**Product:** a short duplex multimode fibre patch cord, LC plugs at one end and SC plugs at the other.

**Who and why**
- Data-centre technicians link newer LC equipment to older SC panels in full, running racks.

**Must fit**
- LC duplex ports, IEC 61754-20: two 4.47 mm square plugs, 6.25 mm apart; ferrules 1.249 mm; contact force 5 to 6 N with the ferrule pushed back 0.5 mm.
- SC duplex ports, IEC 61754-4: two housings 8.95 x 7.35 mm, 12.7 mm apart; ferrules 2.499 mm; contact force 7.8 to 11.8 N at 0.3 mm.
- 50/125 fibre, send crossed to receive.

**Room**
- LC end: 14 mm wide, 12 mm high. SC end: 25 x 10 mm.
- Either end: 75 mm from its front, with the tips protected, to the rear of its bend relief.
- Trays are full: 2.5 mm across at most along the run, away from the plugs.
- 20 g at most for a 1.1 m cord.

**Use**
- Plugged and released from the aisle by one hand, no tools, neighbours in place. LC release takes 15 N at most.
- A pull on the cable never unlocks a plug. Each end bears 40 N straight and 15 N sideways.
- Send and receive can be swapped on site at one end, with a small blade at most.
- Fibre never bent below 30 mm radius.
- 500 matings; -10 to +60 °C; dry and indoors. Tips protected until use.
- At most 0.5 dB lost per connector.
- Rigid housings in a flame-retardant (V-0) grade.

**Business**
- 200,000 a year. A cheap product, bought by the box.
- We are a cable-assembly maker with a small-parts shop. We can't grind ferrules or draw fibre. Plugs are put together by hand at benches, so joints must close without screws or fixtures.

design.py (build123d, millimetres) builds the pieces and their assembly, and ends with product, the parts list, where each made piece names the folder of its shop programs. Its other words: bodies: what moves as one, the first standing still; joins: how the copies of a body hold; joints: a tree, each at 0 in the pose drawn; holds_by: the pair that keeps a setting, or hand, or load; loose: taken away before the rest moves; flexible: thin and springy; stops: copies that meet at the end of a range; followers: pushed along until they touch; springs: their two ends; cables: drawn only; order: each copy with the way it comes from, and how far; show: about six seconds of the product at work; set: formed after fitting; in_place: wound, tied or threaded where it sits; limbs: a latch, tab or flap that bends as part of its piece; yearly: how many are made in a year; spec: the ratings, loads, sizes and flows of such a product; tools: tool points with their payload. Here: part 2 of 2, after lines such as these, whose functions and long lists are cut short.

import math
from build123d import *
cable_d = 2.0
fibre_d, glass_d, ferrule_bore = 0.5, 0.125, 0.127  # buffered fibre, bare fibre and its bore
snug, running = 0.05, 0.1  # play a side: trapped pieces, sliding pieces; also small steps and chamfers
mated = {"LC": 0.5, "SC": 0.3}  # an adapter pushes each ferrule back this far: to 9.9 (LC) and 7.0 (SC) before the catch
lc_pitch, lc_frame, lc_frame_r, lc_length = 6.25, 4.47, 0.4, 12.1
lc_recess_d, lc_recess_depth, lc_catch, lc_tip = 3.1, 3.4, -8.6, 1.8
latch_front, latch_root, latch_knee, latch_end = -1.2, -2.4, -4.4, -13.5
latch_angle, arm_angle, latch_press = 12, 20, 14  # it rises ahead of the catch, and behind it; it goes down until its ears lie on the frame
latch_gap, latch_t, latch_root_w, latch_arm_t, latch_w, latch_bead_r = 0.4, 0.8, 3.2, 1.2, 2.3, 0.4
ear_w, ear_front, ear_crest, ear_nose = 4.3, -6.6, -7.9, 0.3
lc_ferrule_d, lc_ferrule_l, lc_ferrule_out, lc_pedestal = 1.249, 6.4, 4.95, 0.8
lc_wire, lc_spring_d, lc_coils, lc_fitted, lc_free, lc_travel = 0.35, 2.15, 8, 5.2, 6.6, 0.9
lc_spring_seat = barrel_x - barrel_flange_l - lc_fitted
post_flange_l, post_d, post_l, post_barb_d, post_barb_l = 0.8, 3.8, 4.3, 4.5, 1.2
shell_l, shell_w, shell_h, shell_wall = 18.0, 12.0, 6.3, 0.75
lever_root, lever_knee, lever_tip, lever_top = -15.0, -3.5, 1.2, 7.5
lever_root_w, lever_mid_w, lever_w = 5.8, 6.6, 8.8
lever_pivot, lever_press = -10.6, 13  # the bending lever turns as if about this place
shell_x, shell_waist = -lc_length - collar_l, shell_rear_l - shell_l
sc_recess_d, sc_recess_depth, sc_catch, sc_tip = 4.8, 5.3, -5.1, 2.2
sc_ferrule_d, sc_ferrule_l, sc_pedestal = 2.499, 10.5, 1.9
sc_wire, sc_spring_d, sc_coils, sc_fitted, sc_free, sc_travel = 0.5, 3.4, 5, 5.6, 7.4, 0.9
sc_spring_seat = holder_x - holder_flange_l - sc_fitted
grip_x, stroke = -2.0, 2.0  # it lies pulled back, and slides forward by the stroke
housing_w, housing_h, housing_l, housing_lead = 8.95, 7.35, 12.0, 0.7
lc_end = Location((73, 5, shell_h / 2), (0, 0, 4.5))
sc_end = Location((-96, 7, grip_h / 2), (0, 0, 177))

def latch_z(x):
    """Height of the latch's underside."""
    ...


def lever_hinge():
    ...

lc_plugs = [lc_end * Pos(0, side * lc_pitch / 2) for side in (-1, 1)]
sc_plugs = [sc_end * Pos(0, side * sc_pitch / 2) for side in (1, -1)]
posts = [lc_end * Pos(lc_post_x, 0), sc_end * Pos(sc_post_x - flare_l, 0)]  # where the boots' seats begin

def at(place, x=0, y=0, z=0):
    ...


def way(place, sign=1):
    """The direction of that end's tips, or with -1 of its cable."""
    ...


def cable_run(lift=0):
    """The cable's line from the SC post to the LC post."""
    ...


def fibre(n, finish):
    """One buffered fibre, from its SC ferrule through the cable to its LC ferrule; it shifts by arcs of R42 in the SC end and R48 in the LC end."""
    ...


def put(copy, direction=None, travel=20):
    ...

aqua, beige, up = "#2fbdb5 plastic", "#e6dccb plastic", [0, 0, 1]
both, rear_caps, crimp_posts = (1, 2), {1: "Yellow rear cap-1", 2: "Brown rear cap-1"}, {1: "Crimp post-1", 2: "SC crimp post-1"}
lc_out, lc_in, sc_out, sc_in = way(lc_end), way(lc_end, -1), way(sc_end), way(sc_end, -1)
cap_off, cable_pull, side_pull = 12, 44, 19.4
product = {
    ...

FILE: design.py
    "joints": [
        {"name": "SC grip", "type": "slide", "on": "cord", "moves": "SC grip", "at": at(sc_end, -housing_l), "axis": sc_out, "range": [0, stroke], "holds_by": "hand"},
        *[{"name": f"{end} ferrule {n}", "type": "slide", "on": "cord", "moves": f"{end} ferrule {n}", "at": at(plugs[n - 1]), "axis": way(plugs[0], -1), "range": [0, travel]}
          for end, plugs, travel in (("LC", lc_plugs, lc_travel), ("SC", sc_plugs, sc_travel)) for n in both],
        *[{"name": f"{end} cap {n}", "type": "slide", "on": f"{end} ferrule {n}", "moves": f"{end} cap {n}", "at": at(plugs[n - 1]), "axis": way(plugs[0]),
           "range": [0, cap_off], "loose": True, "holds_by": [f"{end} dust cap-{n}", f"{end} ferrule-{n}"]} for end, plugs in (("LC", lc_plugs), ("SC", sc_plugs)) for n in both],
    ],
    "stops": [{"joint": "lever", "at": lever_press, "between": ["lever", "LC upper shell-1"]}] + [
        {"joint": joint, "at": value, "between": pair} for n in both for joint, value, pair in (
        (f"LC ferrule {n}", 0, [f"LC barrel-{n}", f"LC latch body-{n}"]), (f"LC ferrule {n}", lc_travel, [f"LC barrel-{n}", rear_caps[n]]),
        (f"SC ferrule {n}", 0, [f"SC holder-{n}", f"SC inner housing-{n}"]), (f"SC ferrule {n}", sc_travel, [f"SC holder-{n}", f"SC rear body-{n}"]),
        ("SC grip", 0, ["SC grip-1", f"SC inner housing-{n}"]), ("SC grip", stroke, ["SC grip-1", f"Y half-{n}"]))],
    "limbs": [
        {"name": "lever", "of": "LC upper shell-1", "box": [[lever_pivot, -lever_w, shell_h / 2 + running], [lever_tip + 1, lever_w, lever_top + 1]],
         "at": at(lc_end, shell_x + lever_pivot, 0, lever_hinge()[1]), "axis": list(Plane(lc_end).y_dir), "range": [0, lever_press]},
        *[{"name": f"latch {n}", "of": f"LC latch body-{n}", "box": [[latch_end - 1, -ear_w, lc_frame / 2 + running], [latch_root, ear_w, lever_top]],
           "at": at(lc_plugs[n - 1], latch_root, 0, latch_z(latch_root) + latch_t / 2), "axis": list(-Plane(lc_end).y_dir), "range": [0, latch_press]} for n in both],
    ],
    "followers": [{"joint": f"latch {n}", "between": [f"latch {n}", "lever"], "toward": -1} for n in both],
    "springs": [{"copy": f"{end} spring-{n}", "from": ["cord", at(plugs[n - 1], seat)], "to": [f"{end} ferrule {n}", at(plugs[n - 1], seat + fitted)]}
                for end, plugs, seat, fitted in (("LC", lc_plugs, lc_spring_seat, lc_fitted), ("SC", sc_plugs, sc_spring_seat, sc_fitted)) for n in both],
    # One bought cable, 1.1 m: two bend-insensitive 50/125 fibres in aramid yarn and a jacket. The yarn, crimped onto the posts, is left out
    "cables": [{"d": cable_d, "finish": "#4db5aa plastic", "through": cable_run()}, fibre(1, "blue plastic"), fibre(2, "orange plastic"),
               *[{"d": glass_d, "finish": "clear", "through": [[f"{end} ferrule {n}", at(plugs[n - 1], x), way(plugs[0])] for x in (tip - length, tip)]}
                 for end, plugs, tip, length in (("LC", lc_plugs, lc_tip, lc_ferrule_l), ("SC", sc_plugs, sc_tip, sc_ferrule_l)) for n in both]],
    # Boots, tubes, sleeves, posts, rear parts and springs are first threaded on the cable, and slide home from there
    "order": [
        *[{"group": f"LC plug {n}", "steps": [{"put": [f"LC barrel-{n}", f"LC ferrule-{n}", f"Guide tube-{n}"]}, put(f"LC spring-{n}", lc_in),
                                              put(f"LC latch body-{n}", lc_out), put(rear_caps[n], lc_in)]} for n in both],
        *[{"group": f"SC plug {n}", "steps": [{"put": [f"SC holder-{n}", f"SC ferrule-{n}", f"SC guide tube-{n}"]}, put(f"SC spring-{n}", sc_in),
                                              put(f"SC inner housing-{n}", sc_out), put(f"SC rear body-{n}", sc_in)]} for n in both],
        put("LC lower shell-1"), put("@LC plug 1", up), put("@LC plug 2", up), put("Crimp post-1", up), put("LC upper shell-1", up),
        put("Crimp sleeve-1", lc_in), put("LC shrink tube-1", lc_in), put("LC boot-1", lc_in),
        put("Y half-1", up), put("@SC plug 1", up), put("@SC plug 2", up), put("SC crimp post-1", up), put("Y half-2", up),
        put("Crimp sleeve-2", sc_in), put("SC shrink tube-1", sc_in), put("SC boot-1", sc_in, 45), put("SC grip-1", sc_out, 30),
        *[put(f"{end} dust cap-{n}", out) for end, out in (("LC", lc_out), ("SC", sc_out)) for n in both],
        {"put": ["Twist tie-1"], "in_place": "wound"},
    ],
    "show": [
        {"move": {f"{end} cap {n}": cap_off for end in ("LC", "SC") for n in both}, "seconds": 1.2},
        {"move": {"SC grip": stroke}, "seconds": 0.8},
        {"move": {f"{end} ferrule {n}": mated[end] for end in ("LC", "SC") for n in both}, "seconds": 0.8},
        {"move": {"lever": lever_press, "SC grip": 0}, "seconds": 1.2},
        {"move": {"lever": 0, **{f"{end} ferrule {n}": 0 for end in ("LC", "SC") for n in both}}, "seconds": 0.8},
        {"move": {f"{end} cap {n}": 0 for end in ("LC", "SC") for n in both}, "seconds": 1.2},
    ],
    "spec": {
        "mates": [["LC latch body-1", "LC duplex plug"], ["SC grip-1", "SC duplex plug"]],
        # The LC end, held by both shells; the SC end is released and drawn out by its grip
        "swap": {"pull": lc_in, "grip": "LC lower shell-1", "release": "lever", "tools": False},
        "work": [{"drive": "lever", "by": "finger", "out": f"latch {n}", "travel": 12} for n in both],
        "loads": [{"on": f"Crimp sleeve-{n}", "newtons": pull, "way": direction, "at": at(posts[n - 1], -post_l)}
                  for n in both for pull, direction in ((cable_pull, way(posts[n - 1], -1)), (side_pull, up))],
        "grams": 14,  # with 4 g of cable
    },
}
